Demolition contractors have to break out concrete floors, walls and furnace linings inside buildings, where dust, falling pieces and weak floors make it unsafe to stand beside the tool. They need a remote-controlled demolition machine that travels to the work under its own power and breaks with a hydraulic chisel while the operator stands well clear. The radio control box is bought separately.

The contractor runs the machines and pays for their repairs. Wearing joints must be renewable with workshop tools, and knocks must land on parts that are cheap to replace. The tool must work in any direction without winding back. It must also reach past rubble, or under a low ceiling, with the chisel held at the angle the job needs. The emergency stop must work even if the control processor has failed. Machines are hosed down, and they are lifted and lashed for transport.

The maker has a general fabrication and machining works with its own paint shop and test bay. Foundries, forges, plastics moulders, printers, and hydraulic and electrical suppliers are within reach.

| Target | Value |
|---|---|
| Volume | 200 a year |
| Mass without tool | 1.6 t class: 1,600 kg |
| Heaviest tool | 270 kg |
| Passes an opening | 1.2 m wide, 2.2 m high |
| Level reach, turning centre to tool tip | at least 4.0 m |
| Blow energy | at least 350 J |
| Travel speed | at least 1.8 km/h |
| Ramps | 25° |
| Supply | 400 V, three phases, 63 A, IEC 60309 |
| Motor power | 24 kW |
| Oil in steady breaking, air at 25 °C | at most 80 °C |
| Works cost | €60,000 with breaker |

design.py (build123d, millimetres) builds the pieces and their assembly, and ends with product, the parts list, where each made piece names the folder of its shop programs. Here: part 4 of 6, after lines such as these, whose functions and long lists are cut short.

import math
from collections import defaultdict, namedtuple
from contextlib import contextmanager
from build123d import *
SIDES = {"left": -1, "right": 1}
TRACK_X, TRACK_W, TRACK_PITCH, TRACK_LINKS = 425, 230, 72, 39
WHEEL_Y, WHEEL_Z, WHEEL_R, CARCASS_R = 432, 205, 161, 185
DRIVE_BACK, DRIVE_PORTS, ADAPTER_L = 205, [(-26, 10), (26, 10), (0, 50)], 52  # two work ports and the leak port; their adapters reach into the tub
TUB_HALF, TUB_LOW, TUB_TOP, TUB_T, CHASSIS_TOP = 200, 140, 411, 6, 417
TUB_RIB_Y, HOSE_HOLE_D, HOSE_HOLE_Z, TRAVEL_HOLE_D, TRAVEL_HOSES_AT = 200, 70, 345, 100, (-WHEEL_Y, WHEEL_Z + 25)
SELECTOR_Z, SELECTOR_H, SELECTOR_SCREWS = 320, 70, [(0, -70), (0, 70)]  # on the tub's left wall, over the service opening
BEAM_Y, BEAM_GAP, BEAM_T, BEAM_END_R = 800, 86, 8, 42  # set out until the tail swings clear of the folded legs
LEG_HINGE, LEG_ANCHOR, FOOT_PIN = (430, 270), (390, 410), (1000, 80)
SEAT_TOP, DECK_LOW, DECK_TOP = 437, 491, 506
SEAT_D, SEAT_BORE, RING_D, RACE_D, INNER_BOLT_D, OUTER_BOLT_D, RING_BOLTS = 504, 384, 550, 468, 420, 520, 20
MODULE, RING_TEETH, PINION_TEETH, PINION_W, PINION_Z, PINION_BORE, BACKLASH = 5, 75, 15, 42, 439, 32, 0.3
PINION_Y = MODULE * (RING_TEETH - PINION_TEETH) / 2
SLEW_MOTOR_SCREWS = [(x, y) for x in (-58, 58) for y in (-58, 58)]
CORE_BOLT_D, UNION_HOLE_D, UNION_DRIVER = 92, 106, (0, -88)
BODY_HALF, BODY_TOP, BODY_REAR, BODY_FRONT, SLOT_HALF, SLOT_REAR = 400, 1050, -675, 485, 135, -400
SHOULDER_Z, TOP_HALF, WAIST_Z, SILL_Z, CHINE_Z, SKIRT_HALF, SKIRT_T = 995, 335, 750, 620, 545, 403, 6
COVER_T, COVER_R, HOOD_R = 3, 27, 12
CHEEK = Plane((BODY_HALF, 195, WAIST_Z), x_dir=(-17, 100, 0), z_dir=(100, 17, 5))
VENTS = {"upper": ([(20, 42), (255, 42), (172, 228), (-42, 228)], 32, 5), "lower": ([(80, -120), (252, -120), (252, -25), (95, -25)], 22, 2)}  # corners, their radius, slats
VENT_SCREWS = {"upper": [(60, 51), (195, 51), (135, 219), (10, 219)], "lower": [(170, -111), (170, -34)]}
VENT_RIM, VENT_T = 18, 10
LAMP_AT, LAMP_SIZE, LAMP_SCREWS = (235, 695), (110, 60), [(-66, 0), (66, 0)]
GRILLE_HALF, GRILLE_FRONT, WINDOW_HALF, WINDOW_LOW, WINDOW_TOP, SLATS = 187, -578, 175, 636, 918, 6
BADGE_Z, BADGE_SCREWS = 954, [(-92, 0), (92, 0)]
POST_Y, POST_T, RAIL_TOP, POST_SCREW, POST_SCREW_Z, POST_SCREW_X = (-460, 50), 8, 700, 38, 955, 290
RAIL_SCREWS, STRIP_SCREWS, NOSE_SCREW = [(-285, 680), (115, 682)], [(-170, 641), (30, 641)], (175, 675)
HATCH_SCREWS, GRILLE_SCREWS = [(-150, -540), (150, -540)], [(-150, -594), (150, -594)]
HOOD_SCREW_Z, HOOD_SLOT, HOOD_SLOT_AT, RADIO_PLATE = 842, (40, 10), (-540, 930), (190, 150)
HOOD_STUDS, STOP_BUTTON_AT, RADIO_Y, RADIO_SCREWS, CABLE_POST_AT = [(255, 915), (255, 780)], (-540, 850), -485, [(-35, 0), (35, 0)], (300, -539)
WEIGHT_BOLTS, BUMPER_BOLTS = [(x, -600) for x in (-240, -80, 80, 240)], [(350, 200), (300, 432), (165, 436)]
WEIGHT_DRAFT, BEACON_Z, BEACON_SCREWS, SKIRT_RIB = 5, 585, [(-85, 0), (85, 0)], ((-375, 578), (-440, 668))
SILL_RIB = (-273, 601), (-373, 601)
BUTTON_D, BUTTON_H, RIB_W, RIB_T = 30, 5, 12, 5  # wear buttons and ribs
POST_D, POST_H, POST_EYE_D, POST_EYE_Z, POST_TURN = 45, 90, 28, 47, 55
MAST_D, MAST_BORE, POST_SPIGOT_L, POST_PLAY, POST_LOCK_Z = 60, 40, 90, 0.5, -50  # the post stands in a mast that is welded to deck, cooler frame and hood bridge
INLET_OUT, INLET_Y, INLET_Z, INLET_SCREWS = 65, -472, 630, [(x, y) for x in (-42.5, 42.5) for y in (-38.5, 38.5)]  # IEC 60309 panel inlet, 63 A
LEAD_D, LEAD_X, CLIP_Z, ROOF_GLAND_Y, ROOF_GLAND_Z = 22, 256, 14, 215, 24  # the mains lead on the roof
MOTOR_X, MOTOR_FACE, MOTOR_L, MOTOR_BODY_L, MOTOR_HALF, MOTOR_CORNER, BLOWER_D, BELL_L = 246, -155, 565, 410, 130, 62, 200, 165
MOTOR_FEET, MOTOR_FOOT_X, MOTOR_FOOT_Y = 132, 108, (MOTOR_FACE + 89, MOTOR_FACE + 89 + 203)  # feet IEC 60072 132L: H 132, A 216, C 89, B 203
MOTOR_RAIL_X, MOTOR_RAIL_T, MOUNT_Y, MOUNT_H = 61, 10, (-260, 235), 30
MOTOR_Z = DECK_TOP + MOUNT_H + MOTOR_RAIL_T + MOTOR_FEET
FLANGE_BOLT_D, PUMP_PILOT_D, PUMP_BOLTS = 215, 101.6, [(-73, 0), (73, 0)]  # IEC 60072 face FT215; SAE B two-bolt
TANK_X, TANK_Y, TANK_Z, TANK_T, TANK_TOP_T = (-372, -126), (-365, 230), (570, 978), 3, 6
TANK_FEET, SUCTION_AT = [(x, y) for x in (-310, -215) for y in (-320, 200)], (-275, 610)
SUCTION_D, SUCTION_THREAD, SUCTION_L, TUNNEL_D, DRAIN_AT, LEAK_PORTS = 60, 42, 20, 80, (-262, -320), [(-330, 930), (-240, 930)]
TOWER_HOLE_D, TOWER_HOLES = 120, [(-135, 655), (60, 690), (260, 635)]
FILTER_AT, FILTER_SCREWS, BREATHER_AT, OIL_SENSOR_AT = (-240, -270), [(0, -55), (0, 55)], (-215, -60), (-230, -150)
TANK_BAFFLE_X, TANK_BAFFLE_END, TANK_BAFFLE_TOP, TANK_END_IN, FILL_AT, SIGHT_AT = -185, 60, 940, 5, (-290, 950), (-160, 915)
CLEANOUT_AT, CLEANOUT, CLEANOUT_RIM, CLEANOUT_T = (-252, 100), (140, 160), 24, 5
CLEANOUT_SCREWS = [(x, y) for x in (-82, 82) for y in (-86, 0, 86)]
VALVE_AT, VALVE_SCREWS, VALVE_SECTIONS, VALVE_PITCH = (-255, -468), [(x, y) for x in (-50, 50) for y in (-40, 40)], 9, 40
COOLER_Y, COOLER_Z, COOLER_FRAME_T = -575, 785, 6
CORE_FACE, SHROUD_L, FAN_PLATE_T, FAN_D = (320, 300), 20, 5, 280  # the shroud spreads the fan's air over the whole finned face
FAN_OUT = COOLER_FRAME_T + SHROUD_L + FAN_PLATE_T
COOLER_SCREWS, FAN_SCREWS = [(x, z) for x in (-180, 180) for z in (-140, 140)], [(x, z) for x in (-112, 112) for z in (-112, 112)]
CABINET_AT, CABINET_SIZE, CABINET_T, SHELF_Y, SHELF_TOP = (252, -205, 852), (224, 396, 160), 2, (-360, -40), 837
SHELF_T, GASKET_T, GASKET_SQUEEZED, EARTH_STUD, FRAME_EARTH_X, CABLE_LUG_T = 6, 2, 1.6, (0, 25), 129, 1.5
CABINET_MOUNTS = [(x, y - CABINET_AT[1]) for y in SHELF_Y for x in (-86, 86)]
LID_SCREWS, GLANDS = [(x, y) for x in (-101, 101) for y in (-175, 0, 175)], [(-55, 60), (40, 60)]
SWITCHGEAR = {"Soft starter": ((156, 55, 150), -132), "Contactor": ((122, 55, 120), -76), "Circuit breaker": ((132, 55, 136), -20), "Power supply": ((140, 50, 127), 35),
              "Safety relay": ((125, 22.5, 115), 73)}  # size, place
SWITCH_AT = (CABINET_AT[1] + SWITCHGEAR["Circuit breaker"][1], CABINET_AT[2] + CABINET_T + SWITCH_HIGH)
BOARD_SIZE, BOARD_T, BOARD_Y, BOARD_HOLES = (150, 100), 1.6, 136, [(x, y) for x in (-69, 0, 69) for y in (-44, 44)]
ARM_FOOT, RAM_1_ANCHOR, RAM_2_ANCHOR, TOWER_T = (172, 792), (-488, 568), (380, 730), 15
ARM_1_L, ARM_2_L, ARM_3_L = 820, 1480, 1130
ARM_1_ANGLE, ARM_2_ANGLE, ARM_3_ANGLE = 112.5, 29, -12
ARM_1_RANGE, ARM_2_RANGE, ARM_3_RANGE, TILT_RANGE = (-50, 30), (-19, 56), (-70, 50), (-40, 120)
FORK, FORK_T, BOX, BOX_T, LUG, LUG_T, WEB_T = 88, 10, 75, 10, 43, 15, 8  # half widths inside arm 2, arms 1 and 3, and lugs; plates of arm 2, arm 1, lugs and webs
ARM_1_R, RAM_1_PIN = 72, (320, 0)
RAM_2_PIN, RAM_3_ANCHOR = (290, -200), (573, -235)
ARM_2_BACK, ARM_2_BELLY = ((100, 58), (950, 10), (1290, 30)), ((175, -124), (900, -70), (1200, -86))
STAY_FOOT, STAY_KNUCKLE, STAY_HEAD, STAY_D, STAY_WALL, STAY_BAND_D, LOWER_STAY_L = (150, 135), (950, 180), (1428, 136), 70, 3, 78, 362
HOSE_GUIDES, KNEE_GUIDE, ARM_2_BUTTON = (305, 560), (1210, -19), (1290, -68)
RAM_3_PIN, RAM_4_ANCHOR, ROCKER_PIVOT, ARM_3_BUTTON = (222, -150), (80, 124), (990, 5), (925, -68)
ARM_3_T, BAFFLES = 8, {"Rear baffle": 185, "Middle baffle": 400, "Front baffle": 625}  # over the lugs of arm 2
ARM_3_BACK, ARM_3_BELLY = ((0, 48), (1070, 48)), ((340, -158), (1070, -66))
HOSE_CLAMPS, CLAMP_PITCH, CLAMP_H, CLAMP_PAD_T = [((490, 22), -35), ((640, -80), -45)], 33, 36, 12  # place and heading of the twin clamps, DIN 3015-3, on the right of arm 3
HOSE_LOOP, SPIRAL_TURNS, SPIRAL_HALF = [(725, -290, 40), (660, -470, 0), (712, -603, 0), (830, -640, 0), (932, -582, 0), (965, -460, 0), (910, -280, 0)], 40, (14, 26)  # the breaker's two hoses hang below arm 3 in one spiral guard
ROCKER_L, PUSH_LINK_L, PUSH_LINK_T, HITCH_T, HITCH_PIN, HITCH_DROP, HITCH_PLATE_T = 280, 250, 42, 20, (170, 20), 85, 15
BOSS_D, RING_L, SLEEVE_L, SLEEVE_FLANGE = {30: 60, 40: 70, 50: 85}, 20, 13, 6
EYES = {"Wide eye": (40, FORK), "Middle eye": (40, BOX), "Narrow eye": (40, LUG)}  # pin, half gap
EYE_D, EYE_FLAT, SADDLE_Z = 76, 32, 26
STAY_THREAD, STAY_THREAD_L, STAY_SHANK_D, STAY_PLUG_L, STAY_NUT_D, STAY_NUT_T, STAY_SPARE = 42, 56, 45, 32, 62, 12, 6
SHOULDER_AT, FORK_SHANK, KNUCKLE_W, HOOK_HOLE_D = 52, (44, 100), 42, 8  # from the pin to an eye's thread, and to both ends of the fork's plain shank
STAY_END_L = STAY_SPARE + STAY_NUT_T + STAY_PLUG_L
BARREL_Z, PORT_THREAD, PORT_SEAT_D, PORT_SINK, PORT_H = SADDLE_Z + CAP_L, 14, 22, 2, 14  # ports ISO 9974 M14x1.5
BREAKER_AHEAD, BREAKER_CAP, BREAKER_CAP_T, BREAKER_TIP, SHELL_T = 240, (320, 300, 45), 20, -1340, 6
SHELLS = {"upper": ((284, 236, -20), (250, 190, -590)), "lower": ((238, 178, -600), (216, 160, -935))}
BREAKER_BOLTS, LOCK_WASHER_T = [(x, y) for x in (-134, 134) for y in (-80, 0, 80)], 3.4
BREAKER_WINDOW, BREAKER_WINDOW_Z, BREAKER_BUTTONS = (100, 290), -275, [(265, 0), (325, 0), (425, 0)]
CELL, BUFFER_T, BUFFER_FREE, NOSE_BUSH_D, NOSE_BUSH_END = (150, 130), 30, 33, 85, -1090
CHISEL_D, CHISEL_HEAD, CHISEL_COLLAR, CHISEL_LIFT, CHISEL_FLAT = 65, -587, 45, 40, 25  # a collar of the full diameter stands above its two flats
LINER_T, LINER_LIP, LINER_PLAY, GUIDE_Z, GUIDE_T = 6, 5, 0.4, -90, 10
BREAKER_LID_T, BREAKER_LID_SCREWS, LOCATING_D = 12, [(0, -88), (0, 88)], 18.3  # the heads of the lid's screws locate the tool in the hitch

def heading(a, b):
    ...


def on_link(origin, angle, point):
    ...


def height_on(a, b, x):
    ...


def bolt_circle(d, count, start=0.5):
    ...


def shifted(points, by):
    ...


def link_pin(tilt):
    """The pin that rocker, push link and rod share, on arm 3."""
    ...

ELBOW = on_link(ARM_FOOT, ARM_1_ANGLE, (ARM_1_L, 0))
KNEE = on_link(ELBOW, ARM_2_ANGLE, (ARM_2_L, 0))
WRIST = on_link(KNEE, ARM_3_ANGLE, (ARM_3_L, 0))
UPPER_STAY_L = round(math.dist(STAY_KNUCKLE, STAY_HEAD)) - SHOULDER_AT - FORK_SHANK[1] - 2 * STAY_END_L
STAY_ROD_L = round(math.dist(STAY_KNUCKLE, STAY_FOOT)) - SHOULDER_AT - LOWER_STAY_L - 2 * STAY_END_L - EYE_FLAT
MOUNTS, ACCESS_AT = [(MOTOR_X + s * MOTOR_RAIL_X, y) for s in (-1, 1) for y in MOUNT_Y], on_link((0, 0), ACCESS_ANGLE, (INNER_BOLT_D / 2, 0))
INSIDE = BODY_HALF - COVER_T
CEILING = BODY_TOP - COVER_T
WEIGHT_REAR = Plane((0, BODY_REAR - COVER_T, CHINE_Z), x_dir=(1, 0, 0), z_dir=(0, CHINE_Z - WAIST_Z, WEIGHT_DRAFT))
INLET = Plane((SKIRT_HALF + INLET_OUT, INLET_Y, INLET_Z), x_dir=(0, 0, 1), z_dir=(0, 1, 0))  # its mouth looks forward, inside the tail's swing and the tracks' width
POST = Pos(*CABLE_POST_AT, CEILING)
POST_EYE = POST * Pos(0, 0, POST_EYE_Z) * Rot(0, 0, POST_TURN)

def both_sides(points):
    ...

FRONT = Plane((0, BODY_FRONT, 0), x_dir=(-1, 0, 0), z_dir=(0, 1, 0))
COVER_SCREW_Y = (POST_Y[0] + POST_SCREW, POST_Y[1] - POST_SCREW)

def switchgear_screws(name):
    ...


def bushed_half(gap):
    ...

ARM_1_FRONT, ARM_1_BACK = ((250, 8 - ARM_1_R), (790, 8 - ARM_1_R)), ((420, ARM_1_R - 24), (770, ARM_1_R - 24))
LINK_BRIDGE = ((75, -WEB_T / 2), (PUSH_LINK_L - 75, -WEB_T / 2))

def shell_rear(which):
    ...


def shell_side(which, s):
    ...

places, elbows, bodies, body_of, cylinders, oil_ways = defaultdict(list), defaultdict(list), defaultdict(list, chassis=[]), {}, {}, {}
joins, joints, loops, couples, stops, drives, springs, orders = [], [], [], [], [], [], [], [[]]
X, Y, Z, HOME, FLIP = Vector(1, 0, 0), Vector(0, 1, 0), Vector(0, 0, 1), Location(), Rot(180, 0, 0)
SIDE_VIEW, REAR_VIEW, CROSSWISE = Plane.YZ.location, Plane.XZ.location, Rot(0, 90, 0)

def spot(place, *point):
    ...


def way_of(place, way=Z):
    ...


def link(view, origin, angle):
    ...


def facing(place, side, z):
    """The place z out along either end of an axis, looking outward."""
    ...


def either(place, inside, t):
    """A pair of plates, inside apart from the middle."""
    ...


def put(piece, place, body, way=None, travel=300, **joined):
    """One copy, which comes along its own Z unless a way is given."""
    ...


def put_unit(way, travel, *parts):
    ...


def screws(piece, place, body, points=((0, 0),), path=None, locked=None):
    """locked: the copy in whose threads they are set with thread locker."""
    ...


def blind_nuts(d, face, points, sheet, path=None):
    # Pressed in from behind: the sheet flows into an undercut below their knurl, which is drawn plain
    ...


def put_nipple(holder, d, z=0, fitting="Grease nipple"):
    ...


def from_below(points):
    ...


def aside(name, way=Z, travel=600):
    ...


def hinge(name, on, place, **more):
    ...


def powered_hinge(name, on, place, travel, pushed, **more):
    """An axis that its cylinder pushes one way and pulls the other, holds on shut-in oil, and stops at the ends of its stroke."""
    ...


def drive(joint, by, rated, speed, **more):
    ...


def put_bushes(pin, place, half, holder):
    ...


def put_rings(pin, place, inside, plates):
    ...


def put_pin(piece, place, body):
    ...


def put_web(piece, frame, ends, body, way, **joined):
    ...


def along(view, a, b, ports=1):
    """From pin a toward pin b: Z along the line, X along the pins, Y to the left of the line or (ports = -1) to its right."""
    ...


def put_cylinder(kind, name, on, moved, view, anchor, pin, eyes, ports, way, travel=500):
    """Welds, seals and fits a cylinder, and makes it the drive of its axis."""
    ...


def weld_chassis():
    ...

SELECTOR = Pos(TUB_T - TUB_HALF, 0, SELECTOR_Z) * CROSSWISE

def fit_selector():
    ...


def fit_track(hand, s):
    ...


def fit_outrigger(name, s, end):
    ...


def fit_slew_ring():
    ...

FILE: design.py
def fit_upper_frame(ring):
    on, floor = "slew", Pos(0, 0, DECK_TOP)
    with aside("upper frame"):
        deck = put("Deck", Pos(0, 0, DECK_LOW), on)
        towers = [put("Tower", at, on, Z, weld=deck) for at in either(SIDE_VIEW, FORK, TOWER_T)]
        for pin, at in ((50, ARM_FOOT), (40, RAM_1_ANCHOR), (40, RAM_2_ANCHOR)):
            put_rings(pin, SIDE_VIEW * Pos(*at), FORK, towers)
        mast, posts = put("Cable mast", floor * Pos(*CABLE_POST_AT), on, travel=600, weld=deck), []
        for (hand, s), rail_at in zip(SIDES.items(), either(SIDE_VIEW, INSIDE - POST_T, POST_T)):
            skirt = put(f"Skirt {hand}", HOME, on, weld=deck)
            if hand == "left":
                for piece, ends in (("Skirt rib", SKIRT_RIB), ("Sill rib", SILL_RIB)):
                    put(piece, facing(link(SIDE_VIEW, ends[0], heading(*ends)), s, SKIRT_HALF), on, weld=skirt)
            else:
                put("Inlet plate", INLET.location * Pos(0, 0, -SKIRT_T), on, -Y, weld=[skirt, put("Inlet guard", INLET.location, on, X, weld=skirt)])
            rail = put("Cover rail", rail_at, on, Z, weld=skirt)
            posts += [put("Cover post", Pos(0, y, 0) * Rot(0, 0, 90 - 90 * s), on, weld=rail) for y in POST_Y]
        for piece, y in zip(("Cabinet bracket", "Cabinet bridge"), SHELF_Y):
            put(piece, Pos(0, y, 0), on, travel=500, weld=[rail, towers[1]])
        frame = put("Cooler frame", Pos(0, COOLER_Y + COOLER_FRAME_T, 0) * REAR_VIEW, on, weld=[deck, mast])
        shroud_at = facing(Pos(0, COOLER_Y, COOLER_Z) * REAR_VIEW, -1, COOLER_FRAME_T)
        put("Fan plate", shroud_at * Pos(0, 0, SHROUD_L), on, Z, 500, weld=[put("Fan shroud", shroud_at * Rot(0, 0, turn), on, Z, 500, weld=frame) for turn in (0, 180)])
        for x, z in both_sides(HOOD_STUDS):
            put("Hood stud", Pos(x, COOLER_Y, z) * REAR_VIEW, on, weld=frame)
        put("Hood bridge", Pos(0, 0, CEILING - POST_T), on, weld=[*posts[::2], mast])
        for point in TOWER_HOLES[:2]:
            put("Tower grommet", SIDE_VIEW * Pos(*point, -FORK - TOWER_T), on, "opened")
        put("Suction grommet", SIDE_VIEW * Pos(*SUCTION_AT, FORK), on, "opened")
        screws("Cap screw M12x16", Pos(*UNION_DRIVER, DECK_LOW) * FLIP, on, locked=deck)
    screws("Cap screw M12x35", floor, on, bolt_circle(OUTER_BOLT_D, RING_BOLTS), [Z * 140, Y * 1100])
    put("Deck plug", floor * Pos(*ACCESS_AT), on, travel=40)
    put("Union grommet", Pos(0, 0, DECK_LOW), on, "opened")  # shuts the gap round the union, and lets it float
    motor_at, pinion_at = Pos(0, PINION_Y, DECK_TOP), Pos(0, PINION_Y, PINION_Z) * Rot(0, 0, 90)
    with aside("slew drive"):
        unit = put_unit(Z, 100, ("Slew motor", motor_at, on), ("Slew motor shaft", pinion_at, "slew pinion"))
        pinion = put("Slew pinion", pinion_at, "slew pinion", -Z)
        put("Pinion washer", pinion_at * FLIP, "slew pinion")
        screws("Bolt M12x25", facing(pinion_at, -1, 5), "slew pinion", locked=unit[1])
    screws("Cap screw M12x30", motor_at * Pos(0, 0, 18), on, SLEW_MOTOR_SCREWS)
    hinge("slew pinion", on, pinion_at)
    couples.append({"follows": "slew pinion", "drive": "slew", "ratio": -RING_TEETH / PINION_TEETH, "between": [pinion, ring]})
    drive("slew", unit, 3500, 36)


ARM_1, ARM_2, ARM_3, HITCH = (link(SIDE_VIEW, *at) for at in ((ARM_FOOT, ARM_1_ANGLE), (ELBOW, ARM_2_ANGLE), (KNEE, ARM_3_ANGLE), (WRIST, 0)))
BREAKER = Pos(0, WRIST[0] + BREAKER_AHEAD, WRIST[1] - HITCH_DROP - HITCH_PLATE_T - BREAKER_LID_T)
CLAMPS = [link(ARM_3, *at) * Pos(0, 0, BOX + ARM_3_T + CLAMP_PAD_T) for at in HOSE_CLAMPS]


def fit_first_arm():
    on, pin = "arm 1", on_link(ARM_FOOT, ARM_1_ANGLE, RAM_1_PIN)
    put_cylinder("First", on, "slew", on, SIDE_VIEW, RAM_1_ANCHOR, pin, ("Wide base eye", "Middle eye"), 1, (Y + 3 * Z).normalized(), 700)
    put_pin("Long pin", SIDE_VIEW * Pos(*RAM_1_ANCHOR), "slew")
    with aside("arm 1 weldment", -way_of(ARM_1, Y)):
        left_at, right_at = either(ARM_1, BOX, BOX_T)
        left = put("First arm side", left_at, on)
        webs = [put_web(piece, ARM_1, ends, on, X, weld=left) for piece, ends in (("First arm front", ARM_1_FRONT), ("First arm back", ARM_1_BACK))]
        sides = [left, put("First arm side", right_at, on, weld=webs)]
        put_rings(40, ARM_1 * Pos(*RAM_1_PIN), BOX, sides)
        put("Hose guide", ARM_1 * Pos(720, ARM_1_BACK[0][1] + WEB_T) * CROSSWISE, on, way_of(ARM_1, Y), weld=webs[1])
        for at, boss in [(at, put("Large boss", at, on, weld=sides)) for at in (ARM_1, ARM_2)]:
            put_bushes(50, at, bushed_half(FORK), boss)
            put_nipple(boss, BOSS_D[50])
    put_pin("Main pin", ARM_1, "slew")
    put_pin("Middle pin", ARM_1 * Pos(*RAM_1_PIN), on)
    powered_hinge(on, "slew", ARM_1, ARM_1_RANGE, -1)


def fit_second_arm():
    on, pin, up = "arm 2", on_link(ELBOW, ARM_2_ANGLE, RAM_2_PIN), way_of(ARM_2, Y)
    with aside("arm 2 weldment", way_of(ARM_2, Vector(1, 0.3).normalized())):
        left_at, right_at = either(ARM_2, FORK, FORK_T)
        left = put("Second arm side", left_at, on)
        back, belly = (put(piece, ARM_2, on, weld=left) for piece in ("Second arm back", "Second arm belly"))
        for piece, u in BAFFLES.items():
            put(piece, ARM_2 * Pos(u, 0) * CROSSWISE, on, X, weld=[left, back, belly])
        sides = [left, put("Second arm side", right_at, on, weld=[back, belly])]
        for d, at in ((50, (0, 0)), (50, (ARM_2_L, 0)), (40, STAY_HEAD)):
            put_rings(d, ARM_2 * Pos(*at), FORK, sides)
        for piece, wall, way in (("Lift lug", belly, -up), ("Anchor lug", belly, -up), ("Stay lug", back, up), ("Stay stand", back, up)):
            for at in either(ARM_2, LUG, LUG_T):
                put(piece, at, on, way, weld=wall)
        for u in HOSE_GUIDES:
            put("Hose guide", link(ARM_2, on_back(u, 0, 0)[:2], heading(*ARM_2_BACK[:2])) * CROSSWISE, on, up, weld=back)
        put("Knee hose guide", ARM_2 * Plane((*KNEE_GUIDE, FORK + FORK_T), x_dir=Y, z_dir=X).location, on, X, weld=sides[1])
        for s, plate in zip((-1, 1), sides):
            put("Wear button", facing(ARM_2 * Pos(*ARM_2_BUTTON), s, FORK + FORK_T), on, weld=plate)
    put_pin("Main pin", ARM_2, on)
    put_cylinder("Second", on, "slew", on, SIDE_VIEW, RAM_2_ANCHOR, pin, ("Wide base eye", "Narrow eye"), -1, Y)
    put_pin("Long pin", SIDE_VIEW * Pos(*RAM_2_ANCHOR), "slew")
    put_pin("Short pin", ARM_2 * Pos(*RAM_2_PIN), on)
    # Its cylinder stands on the frame, so this range holds with arm 1 as drawn; the elbow turns 143 degrees in all, from -38 with arm 1 back to 105 with it forward
    powered_hinge(on, "arm 1", ARM_2, ARM_2_RANGE, 1, after={"arm 1": 0})


def put_stay_end(piece, shank, at, nut, nut_at):
    """An eye on its threaded shank, which points along Z, with its lock nut."""
    on, eye_at = "arm 2", at * Rot(0, -90, 0)
    with aside(f"{piece} of the stay", -way_of(at), 80):
        holder = put(piece, eye_at, on)
        put(shank, at * Pos(0, 0, EYE_FLAT + STAY_ROD_L if shank == "Stay rod" else SHOULDER_AT) * FLIP, on, way_of(at), weld=holder)  # MAG, full penetration
        if piece in EYES:
            put_bushes(40, eye_at, bushed_half(EYES[piece][1]), holder)
            put_nipple(holder, EYE_D)
        put(nut, nut_at, on, way_of(at), 80)


def put_turnbuckle(piece, at, length):
    """A tube between a right-hand and a left-hand plug; gives the places of its lock nuts."""
    middle = at * Pos(0, 0, SHOULDER_AT + STAY_END_L + length / 2)
    tube, faces = put(piece, middle * Pos(0, 0, -length / 2), "arm 2"), [facing(middle, side, length / 2 + STAY_PLUG_L) for side in (-1, 1)]
    for plug, face in zip(("Stay plug", "Left hand plug"), faces):
        put(plug, face * FLIP, "arm 2", way_of(face), weld=tube)
    return faces


def fit_stay():
    on, up = "arm 2", way_of(ARM_2, Y)
    knuckle_at, foot_at = along(ARM_2, STAY_KNUCKLE, STAY_FOOT), along(ARM_2, STAY_FOOT, STAY_KNUCKLE)
    head_at, fork_at = along(ARM_2, STAY_HEAD, STAY_KNUCKLE, -1), along(ARM_2, STAY_KNUCKLE, STAY_HEAD)
    with aside("lower stay", up):
        near, far = put_turnbuckle("Lower stay tube", knuckle_at, LOWER_STAY_L)
        put_stay_end("Stay knuckle", "Stay shank", knuckle_at, "Stay nut", near)
        put_stay_end("Narrow eye", "Stay rod", foot_at, "Left hand nut", far)
    with aside("upper stay", up):
        near, far = put_turnbuckle("Upper stay tube", head_at, UPPER_STAY_L)
        put_stay_end("Wide eye", "Stay shank", head_at, "Stay nut", near)
        with aside("fork of the stay", -way_of(fork_at), 80):
            shank = put("Fork shank", fork_at * Pos(0, 0, FORK_SHANK[1]) * FLIP, on)
            for side in (-1, 1):
                put("Stay cheek", facing(fork_at * Rot(0, -90, 0), side, STAY_SHANK_D / 2), on, weld=shank)
            put("Left hand nut", far, on, way_of(fork_at), 80)
    for piece, at in (("Short pin", STAY_KNUCKLE), ("Long pin", STAY_HEAD), ("Short pin", STAY_FOOT)):
        put_pin(piece, ARM_2 * Pos(*at), on)


def fit_third_arm():
    on, pin = "arm 3", on_link((ARM_2_L, 0), ARM_3_ANGLE - ARM_2_ANGLE, RAM_3_PIN)
    with aside("arm 3 weldment", way_of(ARM_3, X)):
        left_at, right_at = either(ARM_3, BOX, ARM_3_T)
        left = put("Third arm side", left_at, on)
        back, belly = (put_web(piece, ARM_3, ends, on, X, weld=left) for piece, ends in (("Third arm back", ARM_3_BACK), ("Third arm belly", ARM_3_BELLY)))
        sides = [left, put("Third arm side", right_at, on, weld=[back, belly])]
        put_rings(40, ARM_3 * Pos(*RAM_3_PIN), BOX, sides)
        for at in either(ARM_3, LUG, LUG_T):
            put("Tilt lug", at, on, Z, weld=back)
        for s, plate in zip((-1, 1), sides):
            put("Wear button", facing(ARM_3 * Pos(*ARM_3_BUTTON), s, BOX + ARM_3_T), on, weld=plate)
        for at in CLAMPS:
            put("Clamp pad", at * Pos(0, 0, -CLAMP_PAD_T), on, weld=sides[1])
        pivots = ((50, "Large boss", ARM_3 * Rot(0, 0, 90)), (40, "Small boss", ARM_3 * Pos(*ROCKER_PIVOT)), (40, "Small boss", HITCH))
        for d, at, boss in [(d, at, put(piece, at, on, weld=sides)) for d, piece, at in pivots]:
            put_bushes(d, at, bushed_half(FORK), boss)
            put_nipple(boss, BOSS_D[d])
    put_pin("Main pin", ARM_3, "arm 2")
    for at in CLAMPS:
        put("Hose clamp", at, on, travel=60)
        screws("Cap screw M8x45", at * Pos(0, 0, CLAMP_H), on)
    put_cylinder("Third", on, "arm 2", on, ARM_2, RAM_3_ANCHOR, pin, ("Narrow base eye", "Middle eye"), -1, -way_of(ARM_2, Y), 300)
    put_pin("Short pin", ARM_2 * Pos(*RAM_3_ANCHOR), "arm 2")
    put_pin("Middle pin", ARM_3 * Pos(*RAM_3_PIN), on)
    powered_hinge(on, "arm 2", ARM_3, ARM_3_RANGE, 1, after={"arm 2": 45})


def fit_hitch():
    on, knee, hitch_pin = "tool tilt", link_pin(0), on_link((ARM_3_L, 0), -ARM_3_ANGLE, HITCH_PIN)
    rocker_at, push_at = link(ARM_3, ROCKER_PIVOT, heading(ROCKER_PIVOT, knee)), link(ARM_3, knee, heading(knee, hitch_pin))
    put_cylinder("Tilt", on, "arm 3", "rocker", ARM_3, RAM_4_ANCHOR, knee, ("Narrow base eye", "Narrow eye"), 1, Z)
    put_pin("Short pin", ARM_3 * Pos(*RAM_4_ANCHOR), "arm 3")
    with aside("hitch", Y):
        plate = put("Hitch plate", BREAKER * Pos(0, 0, BREAKER_LID_T), on)
        for at in either(HITCH, FORK, HITCH_T):
            put("Hitch cheek", at, on, Z, weld=plate)
    put_pin("Long pin", HITCH, on)
    with aside("push link weldment", way_of(push_at, Y)):
        bridge, bosses = put_web("Link bridge", push_at, LINK_BRIDGE, "push link", Z), []
        for at in [facing(push_at, s, bushed_half(FORK) - PUSH_LINK_T) for s in (-1, 1)]:
            plate = put("Push link", at * Pos(0, 0, (PUSH_LINK_T - HITCH_T) / 2), "push link", weld=bridge)
            bosses += [(at * Pos(x, 0, PUSH_LINK_T), put("Link boss", at * Pos(x, 0), "push link", weld=plate)) for x in (0, PUSH_LINK_L)]
        for at, boss in bosses:
            put("Link bush", at, "push link", press=boss)
    hinge("push link", "rocker", push_at)
    loops.append({"between": ["push link", on], "at": spot(HITCH, *HITCH_PIN), "axis": X})
    for s, at in zip((-1, 1), either(rocker_at, FORK, HITCH_T)):
        put("Rocker", at, "rocker", X * s)
    for at, body in ((rocker_at, "rocker"), (push_at, "rocker"), (HITCH * Pos(*HITCH_PIN), on)):
        put_pin("Long pin", at, body)
    hinge("rocker", "arm 3", rocker_at)
    powered_hinge(on, "arm 3", HITCH, TILT_RANGE, -1)


def fit_breaker():
    on, turned, (_, (_, _, low)) = "tool tilt", Rot(0, 0, 180), SHELLS["lower"]
    with aside("breaker", -Z, 200):
        sole = put("Breaker sole", BREAKER * Pos(0, 0, low - 15), on)
        front = put("Lower shell front", BREAKER * turned, on, weld=sole)
        rear = put("Lower shell rear", BREAKER, on, weld=[sole, front])
        waist = put("Breaker waist", BREAKER * Pos(0, 0, SHELLS["lower"][0][2]), on, weld=[front, rear])
        front = put("Upper shell front", BREAKER * turned, on, weld=waist)
        rear = put("Upper shell rear", BREAKER, on, weld=[waist, front])
        put("Window frame", BREAKER * shell_rear("upper").location * Pos(0, BREAKER_WINDOW_Z), on, weld=rear)
        for at in [BREAKER * shell_side("upper", s).location * Pos(*point) for s in (-1, 1) for point in shifted(BREAKER_BUTTONS, (0, -s * BUTTON_D))]:
            put("Wear button", at, on, weld=rear)
        put("Breaker guide", BREAKER * Pos(0, 0, GUIDE_Z), on, weld=[front, rear])
        cap = put("Breaker cap", BREAKER * Pos(0, 0, -BREAKER_CAP_T), on, weld=[front, rear])
        for at in (BREAKER, BREAKER * turned):
            put("Breaker collar", at * Pos(0, 0, -BREAKER_CAP_T - 50), on, way_of(at, X), weld=cap)
        put("Nose liner", BREAKER * Pos(0, 0, low), on, travel=1000)
        put("Buffer", BREAKER * Pos(0, 0, low + LINER_LIP), on, travel=1000)
        for z in (SHELLS["lower"][0][2], GUIDE_Z):
            put("Wear liner", BREAKER * Pos(0, 0, z), on, "opened")  # folded into its window
        unit = put_unit(Z, 1400, ("Breaker cell", BREAKER, on), ("Chisel", BREAKER, "chisel"))
        put("Buffer", BREAKER * Pos(0, 0, -BUFFER_FREE), on)
        put("Breaker lid", BREAKER, on)
        screws("Cap screw M12x30", BREAKER * Pos(0, 0, BREAKER_LID_T), on, BREAKER_LID_SCREWS, locked=cap)
    put_unit(Z, 20, *[("Lock washer", BREAKER * Pos(*point, BREAKER_LID_T + HITCH_PLATE_T), on) for point in BREAKER_BOLTS])
    screws("Bolt M16x50", BREAKER * Pos(0, 0, BREAKER_LID_T + HITCH_PLATE_T + LOCK_WASHER_T), on, BREAKER_BOLTS)
    joints.append({"name": "chisel", "type": "slide", "on": on, "moves": "chisel", "at": spot(BREAKER, 0, 0, low), "axis": Z, "range": [0, CHISEL_LIFT]})
    stops.extend({"joint": "chisel", "at": at, "between": unit} for at in (0, CHISEL_LIFT))
    drive("chisel", unit, 20000, 1200, brake=False)  # a free piston strikes it 15 times a second, and the work pushes it back


OVER_THE_BOLTS = [Z * 13, Y * 1100]


def fit_cooler():
    on, cooler_at = "slew", Pos(0, COOLER_Y, COOLER_Z) * REAR_VIEW
    put("Fan", facing(cooler_at, -1, FAN_OUT), on, [Z * 70, Y * 60, Z * 400])
    screws("Cap screw M6x10", facing(cooler_at, -1, FAN_OUT + 6), on, FAN_SCREWS, [Y * 70, Z * 500])
    put("Oil cooler", cooler_at, on)
    screws("Cap screw M8x20", facing(cooler_at, -1, COOLER_FRAME_T), on, COOLER_SCREWS)


def fit_power_unit():
    on, under = "slew", Pos(0, 0, DECK_LOW) * FLIP
    motor_at = Pos(MOTOR_X, MOTOR_FACE, MOTOR_Z) * REAR_VIEW
    pump_at = motor_at * Pos(0, 0, BELL_L)
    with aside("motor and pump", [OVER_THE_BOLTS[0], X * 9, OVER_THE_BOLTS[1]]):
        motor, rotor = put_unit(Z, 100, ("Motor", motor_at, on), ("Motor rotor", motor_at, "pump shaft"))
        put("Coupling", motor_at, "pump shaft", press=rotor)
        put("Bell housing", motor_at, on)
        screws("Cap screw M12x30", motor_at * Pos(0, 0, 14), on, bolt_circle(FLANGE_BOLT_D, 4))
        put_unit(-Y, 100, ("Pump", pump_at, on), ("Pump shaft", pump_at, "pump shaft"))
        screws("Cap screw M12x30", pump_at * Pos(0, 0, 12), on, PUMP_BOLTS)
        for s in (-1, 1):
            rail_at = Pos(MOTOR_X + s * MOTOR_RAIL_X, 0, DECK_TOP + MOUNT_H)
            put("Motor rail", rail_at * (HOME if s > 0 else Pos(0, 0, MOTOR_RAIL_T) * Rot(0, 180, 0)), on, -Z)
            screws("Bolt M12x25", rail_at * FLIP, on, [(s * (MOTOR_FOOT_X - MOTOR_RAIL_X), -y) for y in MOTOR_FOOT_Y])
            for y in MOUNT_Y:
                put("Motor mount", rail_at * Pos(0, y) * FLIP, on)
    screws("Bolt M10x25", under, on, from_below(MOUNTS))
    hinge("pump shaft", on, motor_at)
    drive("pump shaft", [motor, rotor], 158, 8700, peak=400, brake=False)


def fit_tank():
    on, under = "slew", Pos(0, 0, DECK_LOW) * FLIP
    lid, suction_at, drain_at = TANK_Z[1] + TANK_TOP_T, Pos(TANK_X[1] + 5, *SUCTION_AT) * SIDE_VIEW, Pos(*DRAIN_AT, TANK_Z[0]) * FLIP
    with aside("tank", OVER_THE_BOLTS):
        shell = put("Tank shell", HOME, on)
        wall = put("Tank wall", Pos(TANK_X[0], 0, 0) * SIDE_VIEW, on, -X, weld=shell)
        ends = [put("Tank end", Pos(0, y, 0) * REAR_VIEW, on, Z, 500, weld=[shell, wall]) for y in (TANK_Y[0] + TANK_T + TANK_END_IN, TANK_Y[1] - TANK_END_IN)]
        put("Tank baffle", Pos(TANK_BAFFLE_X, 0, 0) * SIDE_VIEW, on, Z, 500, weld=[shell, ends[0]])
        put("Suction stub", suction_at * Pos(0, 0, -SUCTION_L), on, weld=shell)
        put("Tank tunnel", Pos(TANK_X[0], *ARM_FOOT) * SIDE_VIEW, on, weld=[shell, wall])
        for at in (drain_at, *[Pos(TANK_X[1], *point) * SIDE_VIEW for point in (*LEAK_PORTS, FILL_AT, SIGHT_AT)]):
            put("Port boss", at, on, weld=shell)
        top = put("Tank top", Pos(0, 0, TANK_Z[1]), on, weld=[shell, wall, *ends])
        for at in TANK_FEET:
            put("Tank foot", Pos(*at, TANK_Z[0]) * FLIP, on, weld=shell)
        put("Drain plug", drain_at * Pos(0, 0, PORT_H), on)
        put("Tank gasket", Pos(*CLEANOUT_AT, lid), on)
        put("Tank cover", Pos(*CLEANOUT_AT, lid + GASKET_SQUEEZED), on)
        screws("Cap screw M6x16", Pos(*CLEANOUT_AT, lid + GASKET_SQUEEZED + CLEANOUT_T), on, CLEANOUT_SCREWS, locked=top)
    put("Suction tail", suction_at, on, [X * 350, Z * 600])
    for piece, point in (("Fill coupling", FILL_AT), ("Sight glass", SIGHT_AT)):  # reached and seen through the arm's slot
        put(piece, Pos(TANK_X[1] + PORT_H, *point) * SIDE_VIEW, on, [X * 25, Z * 300])
    put("Return filter", Pos(*FILTER_AT, lid), on, travel=400)
    screws("Cap screw M6x16", Pos(*FILTER_AT, lid + 10), on, FILTER_SCREWS, locked=top)
    screws("Bolt M10x30", under, on, from_below(TANK_FEET))
    put("Breather", Pos(*BREATHER_AT, lid), on)
    put("Oil sensor", Pos(*OIL_SENSOR_AT, lid), on, travel=400)


def fit_valve_block():
    put("Valve block", Pos(*VALVE_AT, DECK_TOP), "slew", OVER_THE_BOLTS)
    screws("Bolt M10x30", Pos(*VALVE_AT, DECK_LOW) * FLIP, "slew", VALVE_SCREWS)
    put("Pressure sensor", Pos(*VALVE_AT, DECK_TOP + 75 + VALVE_SECTIONS * VALVE_PITCH), "slew", travel=30)


def fit_cabinet():
    on, at, (_, length, high) = "slew", Pos(*CABINET_AT), CABINET_SIZE
    floor = at * Pos(0, 0, CABINET_T)
    for point in shifted(CABINET_MOUNTS, CABINET_AT):
        put("Cabinet mount", Pos(*point, SHELF_TOP), on, travel=30)
    with aside("cabinet", X, 300):
        box = put("Cabinet", at, on)
        ends = [at * Rot(0, 0, turn) * Pos(0, 3 - length / 2, 0) * REAR_VIEW for turn in (0, 180)]
        for end_at in ends:
            put("Cabinet end", end_at, on, weld=box)
        for x, y in LID_SCREWS:
            blind_nuts(4, at * Pos(0, 0, high - CABINET_T), [(x, y)], box, [-Z * 15, -X * x, Z * 60])
        for stud_at in [end_at * Pos(*EARTH_STUD) for end_at in ends]:  # on bare metal
            put("Cable lug", stud_at * Pos(0, 0, -CABLE_LUG_T), on, -way_of(stud_at), 20)
            screws("Cap screw M6x16", facing(stud_at, -1, CABLE_LUG_T), on)
            put("Cable lug", stud_at * Pos(0, 0, 3), on)
            put("Lock nut", stud_at * Pos(0, 0, 3 + CABLE_LUG_T), on)
        for point in shifted(BOARD_HOLES, (0, BOARD_Y)):
            put("Standoff", at * Pos(*point), on, -Z, 20, press=box)
        put("Controller board", at * Pos(0, BOARD_Y, 8), on)
        screws("Cap screw M3x6", at * Pos(0, BOARD_Y, 8 + BOARD_T), on, BOARD_HOLES)
        for name, (_, y) in SWITCHGEAR.items():
            blind_nuts(4, at * Pos(0, y), switchgear_screws(name), box)
            put(name, floor * Pos(0, y), on)
            screws("Cap screw M4x10", floor * Pos(0, y, 4), on, switchgear_screws(name))
        handle_at = Pos(CABINET_AT[0] + CABINET_SIZE[0] / 2, *SWITCH_AT) * SIDE_VIEW
        put("Button nut", facing(handle_at, -1, CABINET_T), on, [-X * 30, Z * 120])
        put("Main switch handle", handle_at, on, travel=90)
    screws("Cap screw M6x8", floor, on, CABINET_MOUNTS)
    for earth_at in [Pos(FRAME_EARTH_X, y, SHELF_TOP) * Rot(0, 0, turn) for y, turn in zip(SHELF_Y, (180, 0))]:
        put("Cable lug", earth_at, on)
        screws("Cap screw M6x8", earth_at * Pos(0, 0, CABLE_LUG_T), on)
    for piece, gland_at in [(piece, end_at * Pos(*point)) for piece, end_at in zip(("Loom gland", "Cable gland"), ends) for point in GLANDS]:
        put(piece, gland_at * Pos(0, 0, 3), on, [way_of(gland_at) * 14, Z * 50, X * (200 - gland_at.position.X), Z * 200])
        put("Gland nut", gland_at * FLIP, on, travel=15)
    put("Lid gasket", at * Pos(0, 0, high), on, travel=10)
    put("Cabinet lid", at * Pos(0, 0, high + GASKET_SQUEEZED), on, travel=10)
    screws("Button screw M4x10", at * Pos(0, 0, high + GASKET_SQUEEZED + CABINET_T), on, LID_SCREWS)

def fit_covers():
    on, under, roof, screw = "slew", Pos(0, 0, DECK_LOW) * FLIP, Pos(0, 0, BODY_TOP), "Button screw M8x12"
    put("Counterweight", HOME, on, -Y)
    screws("Cap screw M12x35", under, on, from_below(WEIGHT_BOLTS))
    beacon_at = WEIGHT_REAR.location * Pos(0, BEACON_Z - CHINE_Z)
    put("Warning lamp", beacon_at, on)
    screws("Button screw M6x16", beacon_at * Pos(0, 0, 6), on, BEACON_SCREWS)
    put("Mains inlet", INLET.location, on, travel=130)
    screws("Button screw M6x16", facing(INLET.location, -1, SKIRT_T), on, INLET_SCREWS)
    for hand, s in SIDES.items():
        handed = lambda points: [(s * a, b) for a, b in points]
        flank = Plane((s * BODY_HALF, 0, 0), x_dir=Y * s, z_dir=X * s).location
        cheek = Plane(*[Vector(k * v.X, k * s * v.Y, k * s * v.Z) for k, v in ((s, CHEEK.origin), (1, CHEEK.x_dir), (s, CHEEK.z_dir))]).location
        put(f"Side cover {hand}", HOME, on, travel=500)
        put(f"Bumper {hand}", HOME, on, Y)
        screws("Bolt M10x30", under, on, from_below(handed(BUMPER_BOLTS)))
        with aside(f"{hand} nose", Y):
            nose = put(f"Nose {hand}", HOME, on)
            put("Nose wall", either(SIDE_VIEW, SLOT_HALF, COVER_T)[s > 0], on, -X * s, weld=nose)
            for which in VENTS:
                blind_nuts(5, cheek * Pos(0, 0, -COVER_T), handed(VENT_SCREWS[which]), nose)
                put(f"{which.title()} vent {hand}", cheek, on)
                screws("Button screw M5x20", cheek * Pos(0, 0, VENT_T), on, handed(VENT_SCREWS[which]))
            lamp_at = FRONT.location * Pos(-s * LAMP_AT[0], LAMP_AT[1])
            blind_nuts(5, lamp_at * Pos(0, 0, -COVER_T), LAMP_SCREWS, nose)
            put("Work lamp", lamp_at, on)
            screws("Button screw M5x12", lamp_at * Pos(0, 0, 5), on, LAMP_SCREWS)
            if hand == "right":
                put("Roof gland", roof * Pos(LEAD_X, ROOF_GLAND_Y), on)
                put("Gland nut", Pos(LEAD_X, ROOF_GLAND_Y, CEILING) * FLIP, on, travel=100)
        put("Rubbing strip", either(SIDE_VIEW, INSIDE, COVER_T)[s > 0], on, X * s)
        with aside(f"{hand} hood", X * s):
            put(f"Hood {hand}", HOME, on)
            if hand == "right":
                put("Stop button", flank * Pos(*STOP_BUTTON_AT), on)
                put("Button nut", facing(flank * Pos(*STOP_BUTTON_AT), -1, COVER_T), on)
        rows = [y + dy for y in POST_Y for dy in (-POST_SCREW, POST_SCREW)]
        screws(screw, flank, on, handed([*RAIL_SCREWS, *STRIP_SCREWS, NOSE_SCREW, (rows[0], HOOD_SCREW_Z), *[(y, POST_SCREW_Z) for y in rows]]))
        clipped = COVER_SCREW_Y if hand == "right" else ()
        screws(screw, roof, on, handed([(POST_SCREW_X, y) for y in rows if y not in clipped]))
        for y in clipped:
            put("Lead clip", roof * Pos(POST_SCREW_X, y), on)
            screws("Button screw M8x16", roof * Pos(POST_SCREW_X, y, 2), on)
        screws(screw, Pos(0, BODY_REAR, 0) * REAR_VIEW, on, handed(HOOD_STUDS))
    post = put("Cable post", POST, on)
    screws("Cap screw M10x25", facing(POST * Pos(0, 0, POST_LOCK_Z) * SIDE_VIEW, -1, MAST_D / 2), on, path=[-X * 200, -Y * 300], locked=post)
    put("Post grommet", POST_EYE * REAR_VIEW * Pos(0, 0, -POST_D / 2), on, "opened")
    put("Strain eye", POST * Pos(0, 0, POST_H) * Rot(0, 0, POST_TURN), on)
    with aside("grille", -Y):
        grille = put("Grille panel", HOME, on)
        cheeks = [put("Grille cheek", at, on, Y, weld=grille) for at in either(SIDE_VIEW * Pos(BODY_REAR + COVER_T, 0), WINDOW_HALF, COVER_T)]
        for k in range(SLATS):
            put("Grille slat", Pos(0, BODY_REAR + 1, WINDOW_LOW + (WINDOW_TOP - WINDOW_LOW) * (k + 0.5) / SLATS), on, Y, weld=cheeks)
        badge_at = Pos(0, BODY_REAR, BADGE_Z) * REAR_VIEW
        blind_nuts(5, badge_at * Pos(0, 0, -COVER_T), BADGE_SCREWS, grille)
        put("Type plate", badge_at, on)
        screws("Button screw M5x10", badge_at * Pos(0, 0, COVER_T), on, BADGE_SCREWS)
    with aside("hatch"):
        put("Hatch", HOME, on)
        put("Radio plate", roof * Pos(0, RADIO_Y), on)
        put("Radio receiver", roof * Pos(0, RADIO_Y, COVER_T), on)
        screws("Button screw M5x12", Pos(0, RADIO_Y, CEILING) * FLIP, on, RADIO_SCREWS)
    screws(screw, roof, on, HATCH_SCREWS + GRILLE_SCREWS)


def build():
    weld_chassis()
    fit_selector()
    for hand, s in SIDES.items():
        fit_track(hand, s)
    for hand, s in SIDES.items():
        fit_outrigger(f"{hand} front outrigger", s, 1)
        fit_outrigger(f"{hand} rear outrigger", s, -1)
    fit_upper_frame(fit_slew_ring())
    fit_first_arm()
    fit_cooler()
    fit_valve_block()
    fit_tank()
    fit_second_arm()
    fit_power_unit()
    fit_third_arm()
    fit_stay()
    fit_hitch()
    fit_cabinet()
    fit_covers()
    fit_breaker()


def depth(body):
    return next((1 + depth(joint["on"]) for joint in joints if joint["moves"] == body), 0)


# ---------------------------------------------------------------- Hoses and cables

def held(body, frame, *points):
    return [(body, spot(frame, *point)) for point in points]


def laid(d, *runs):
    """A cable that runs straight from corner to corner."""
    points = [point for run in runs for point in run]
    through = []
    for k, ((body, a), (_, b)) in enumerate(zip(points, points[1:])):
        way, back = (b - a).normalized(), min(4 * d, 0.48 * (b - a).length)
        through += [[body, a + way * back * (k > 0), way], [body, b - way * back * (k < len(points) - 2), way]]
    return {"d": d, "finish": "black rubber", "through": through}


def line(d, *runs):
    """A hose through runs of points; at each it heads between its neighbours."""
    points = [point for run in runs for point in run]
    legs = [b - a for (_, a), (_, b) in zip(points, points[1:])]
    ways = [(a / a.length ** 2 + b / b.length ** 2).normalized() for a, b in zip(legs[:1] + legs, legs + legs[-1:])]
    return {"d": d, "finish": "black rubber", "through": [[body, at, way] for (body, at), way in zip(points, ways)]}


def upper(*points):
    return held("slew", HOME, *points)


def lower(*points):
    return held("chassis", HOME, *points)


def work_port(section, side):
    y, z = VALVE_AT[1] + 20 * side, DECK_TOP + 50 + (section + 0.5) * VALVE_PITCH
    return upper((VALVE_AT[0] + 72, y, z), (VALVE_AT[0] + 84, y, z))


def to_port(name, k, *points):
    """Into a cylinder's elbow, with X out of its mouth and Z away from the barrel."""
    return held(f"{name} barrel", elbows[name][k] * Pos(24, 0, 9), *points, (15, 0, 0), (0, 0, 0))


def up_the_arm(section, side, lane, x, d):
    """From the valve block in a slack loop beside cylinder 1, up the back of arm 1, and from guide to guide round the elbow in a free bow that is long enough for its tightest fold."""
    z, lift = DECK_TOP + 70 + section * VALVE_PITCH, 20 * (section == 7)
    return (work_port(section, side) + upper((lane - 14 * (lane < 0), -385, z - 5), (lane, -230, 760 + lift), (lane, -75 - lift, 785 + lift))
            + held("arm 1", ARM_1, (270, 125 + lift, lane), (420, 112 + lift / 2, lane), (580, 70 + d / 2, x), (735, 66 + d / 2, x), (805, 106, x)) + held("arm 2", ARM_2, (48, 132, x)))


def on_back(u, above, x):
    return u, height_on(*(ARM_2_BACK[:2] if u < ARM_2_BACK[1][0] else ARM_2_BACK[1:]), u) + above, x


def past_the_knee(x, out, v):
    """Along the back of arm 2, then in a free span that crosses the knee pin's axis on the right: it is longest as it stands, and bends without drawing on the hose."""
    u, beyond = KNEE_GUIDE[0], on_link((0, 0), ARM_2_ANGLE - ARM_3_ANGLE, (190, v))
    return (held("arm 2", ARM_2, *[on_back(at, 19, x) for at in (150, 320, 575, 800, 890)], (980, 52 + v / 2, x + 25), (1080, 60 + v, out - 28), (u - 15, v, out), (u + 45, v, out))
            + held("arm 3", ARM_3, (*beyond, out)))


def spiral_guard():
    loop, (thin, wide), points = Spline(*HOSE_LOOP), SPIRAL_HALF, []
    for k in range(4 * SPIRAL_TURNS + 1):
        at, (out, across) = 0.1 + 0.8 * k / (4 * SPIRAL_TURNS), on_link((0, 0), 90 * k, (1, 0))
        points.append(loop @ at + (loop % at).cross(Z) * out * thin + Z * across * wide)
    return {**line(3, held("arm 3", ARM_3, *points)), "finish": "grey plastic"}


def arm_hoses():
    hoses, loop = [], Spline(*HOSE_LOOP)
    for s in (-1, 1):
        apart = 12 * s
        hoses.append(line(22, up_the_arm(8, s, 59 * s, 13 * s, 22), past_the_knee(apart, 138, -apart),
                          held("arm 3", ARM_3, (320, 135 - apart, 128)), *[held("arm 3", at, *[(u, -s * CLAMP_PITCH / 2, CLAMP_H / 2) for u in (-22, 0, 22)]) for at in CLAMPS],
                          held("arm 3", ARM_3, (715 - 2 * apart, -185, 95), *[loop @ (k / 10) + Z * apart for k in range(11)]),
                          held("tool tilt", BREAKER, (24 * s, -380, -90), (24 * s, -150, -190), (24 * s, -CELL[1] / 2, -190))))
        hoses.append(line(17, up_the_arm(7, s, 79 * s, 35 * s, 17), past_the_knee(33 * s, 160, -apart),
                          held("arm 3", ARM_3, (250, 190, 140), (295, 200, 65)) + to_port("tool tilt", 0, (60, 0, 2)) if s > 0 else held("arm 3", ARM_3, (300, 225, 110)) + to_port("tool tilt", 1, (90, 0, 8))))
    for s, end in ((-1, held("arm 2", ARM_2, on_back(470, 26, -80), on_back(560, 26, -108), (680, 0, -118), (780, -95, -114), (930, -110, -114), (1060, -20, -114), (1170, -70, -120), (1215, -230, -124))
                    + to_port("arm 3", 1, (72, -84, 20), (48, -22, 4))),
                   (1, held("arm 2", ARM_2, on_back(410, 36, 92), (470, 10, 126), (440, -130, 114), (420, -300, 70)) + to_port("arm 3", 0, (90, 0, 4)))):
        hoses.append(line(17, up_the_arm(6, s, 79 * s, 55 * s, 17), held("arm 2", ARM_2, on_back(140, 20, 71 * s), on_back(265, 24, 70 * s), on_back(325, 22, 59 * s)), end))
    return hoses


def body_hoses():
    y, z = SUCTION_AT
    duct, union_top, face = (TANK_X[1] - FORK - TOWER_T) / 2 - 1, CHASSIS_TOP + 178, SELECTOR.position.X + SELECTOR_H
    leak = lambda k: [(TANK_X[1] + PORT_H + out, *LEAK_PORTS[k]) for out in (20, 0)]
    hoses = [line(48, upper((TANK_X[1] + 50, y, z), (40, y, z), (105, y - 2, z - 2), (190, -335, 568), (MOTOR_X, -440, 620))),  # suction
             line(25, upper((MOTOR_X - 10, -500, MOTOR_Z + 29), (212, -540, 730), (178, -505, 762), (110, -478, 775), (-100, -480, 775), (-170, -515, 680), (-215, -538, 560))),  # pressure
             line(8, upper((VALVE_AT[0] + 55, VALVE_AT[1] - 30, 928), (-150, -496, 925), (100, -492, 835), (MOTOR_X - 15, -480, MOTOR_Z + 104))),  # load sensing
             line(14, upper((MOTOR_X - 58, -420, MOTOR_Z + 34), (130, -425, 800), (40, -410, 935), (-50, -340, 938), *leak(0))),  # leak oil of the pump
             laid(8, upper((0, -20, union_top), (0, -20, 735), (-70, -250, 735), (-96, -250, 800), (-96, -240, 930), leak(1)[1])),  # leak oil of the travel motors
             line(28, upper((-230, -513, 928), (-235, -538, 895), (-228, -551, 830), (-230, -552, 760), (-250, -590, 700), (-190, COOLER_Y - 30, 665))),  # return to the cooler
             line(28, upper((-150, COOLER_Y - 30, 943), (-153, COOLER_Y - 15, 985), (-170, -520, 1008), (-225, -400, 1015), (FILTER_AT[0], FILTER_AT[1] - 40, 1015)))]  # cooler to the filter
    for k, (section, s) in enumerate((section, s) for section in (0, 1, 2) for s in (1, -1)):  # tracks and outriggers, to the union
        high, (dx, dy) = 621 + 14 * k, bolt_circle(72, 6, 3.5)[k]
        hoses.append(laid(14, work_port(section, s), upper((duct, -400, high + 28), (duct, -225, high + 28), (duct, TOWER_HOLES[0][0] - 10, high), (-60, TOWER_HOLES[0][0], high), (dx, dy - 30, high), (dx, dy, union_top))))
    for k, s in enumerate((-1, 1)):
        high = 735 + 14 * k
        hoses.append(laid(14, work_port(3, s), upper((duct, -400, high), (duct, -50, high), (duct, 55, high - 47), (25 * s, 55, high - 47), (25 * s, PINION_Y - 52, 685))))
        hoses.append(line(17, work_port(4, s), to_port("arm 1", k, *([(330, -25, 25), (130, 0, 4)] if k else [(60, 0, 0)]))))
        hoses.append(line(17, work_port(5, s), upper((-20, -476 + 9 * s, 748), (62, -448, 700 + 9 * s), (72, -300, 665 + 9 * s), (72, 0, 660 + 9 * s), (66, 240, 650 + 9 * s), (30 + 20 * s, 395, 615), (20 * s, 468, 700)),
                          to_port("arm 2", k, *[(480, 0, 30), (200, 0, 4)] * k)))
        hoses.append(laid(14, lower((0, 12 * s, CHASSIS_TOP - 55), (0, 12 * s, SELECTOR_Z - 45), (face, 12 * s, SELECTOR_Z - 35))))
        for (d, dx, dz), (ahead, above) in zip(((14, 7, 20), (14, 20, 8), (8, 5, 5)), DRIVE_PORTS):
            port = (ahead - WHEEL_Y, WHEEL_Z + above)
            hoses.append(laid(d, lower((dx * s, -math.sqrt(900 - dx ** 2), 372 + dz), (dx * s, -130, HOSE_HOLE_Z + dz), (dx * s, -280, HOSE_HOLE_Z + dz), ((30 + 2 * dx) * s, *port), ((TRACK_X - DRIVE_BACK - ADAPTER_L) * s, *port))))
    for hand, s in SIDES.items():
        for end, e in (("front", 1), ("rear", -1)):
            for k in (0, 1):
                x, y, z, port = (6 + 11 * k) * s, e * BEAM_Y, HOSE_HOLE_Z - 20 + 10 * k, SELECTOR_Z - 24 + 48 * k + 12 * s
                hoses.append(line(10, lower((face, 34 * e, port), (face + 60, 36 * e, port), (x, 130 * e, z), (x, 250 * e, z), (x, y - 125 * e, z), (x + 2 * s, y - 40 * e, z), (80 * s, y, z), (255 * s, y, z + 15), ((330 - 12 * k) * s, y, LEG_ANCHOR[1] + 30)),
                                  to_port(f"{hand} {end} outrigger", k, *([(370, 0, 5), (300, 24, -3), (220, 26, -3), (55, 24, -3)] if k else [(70, 0, 0)]))))
    return hoses
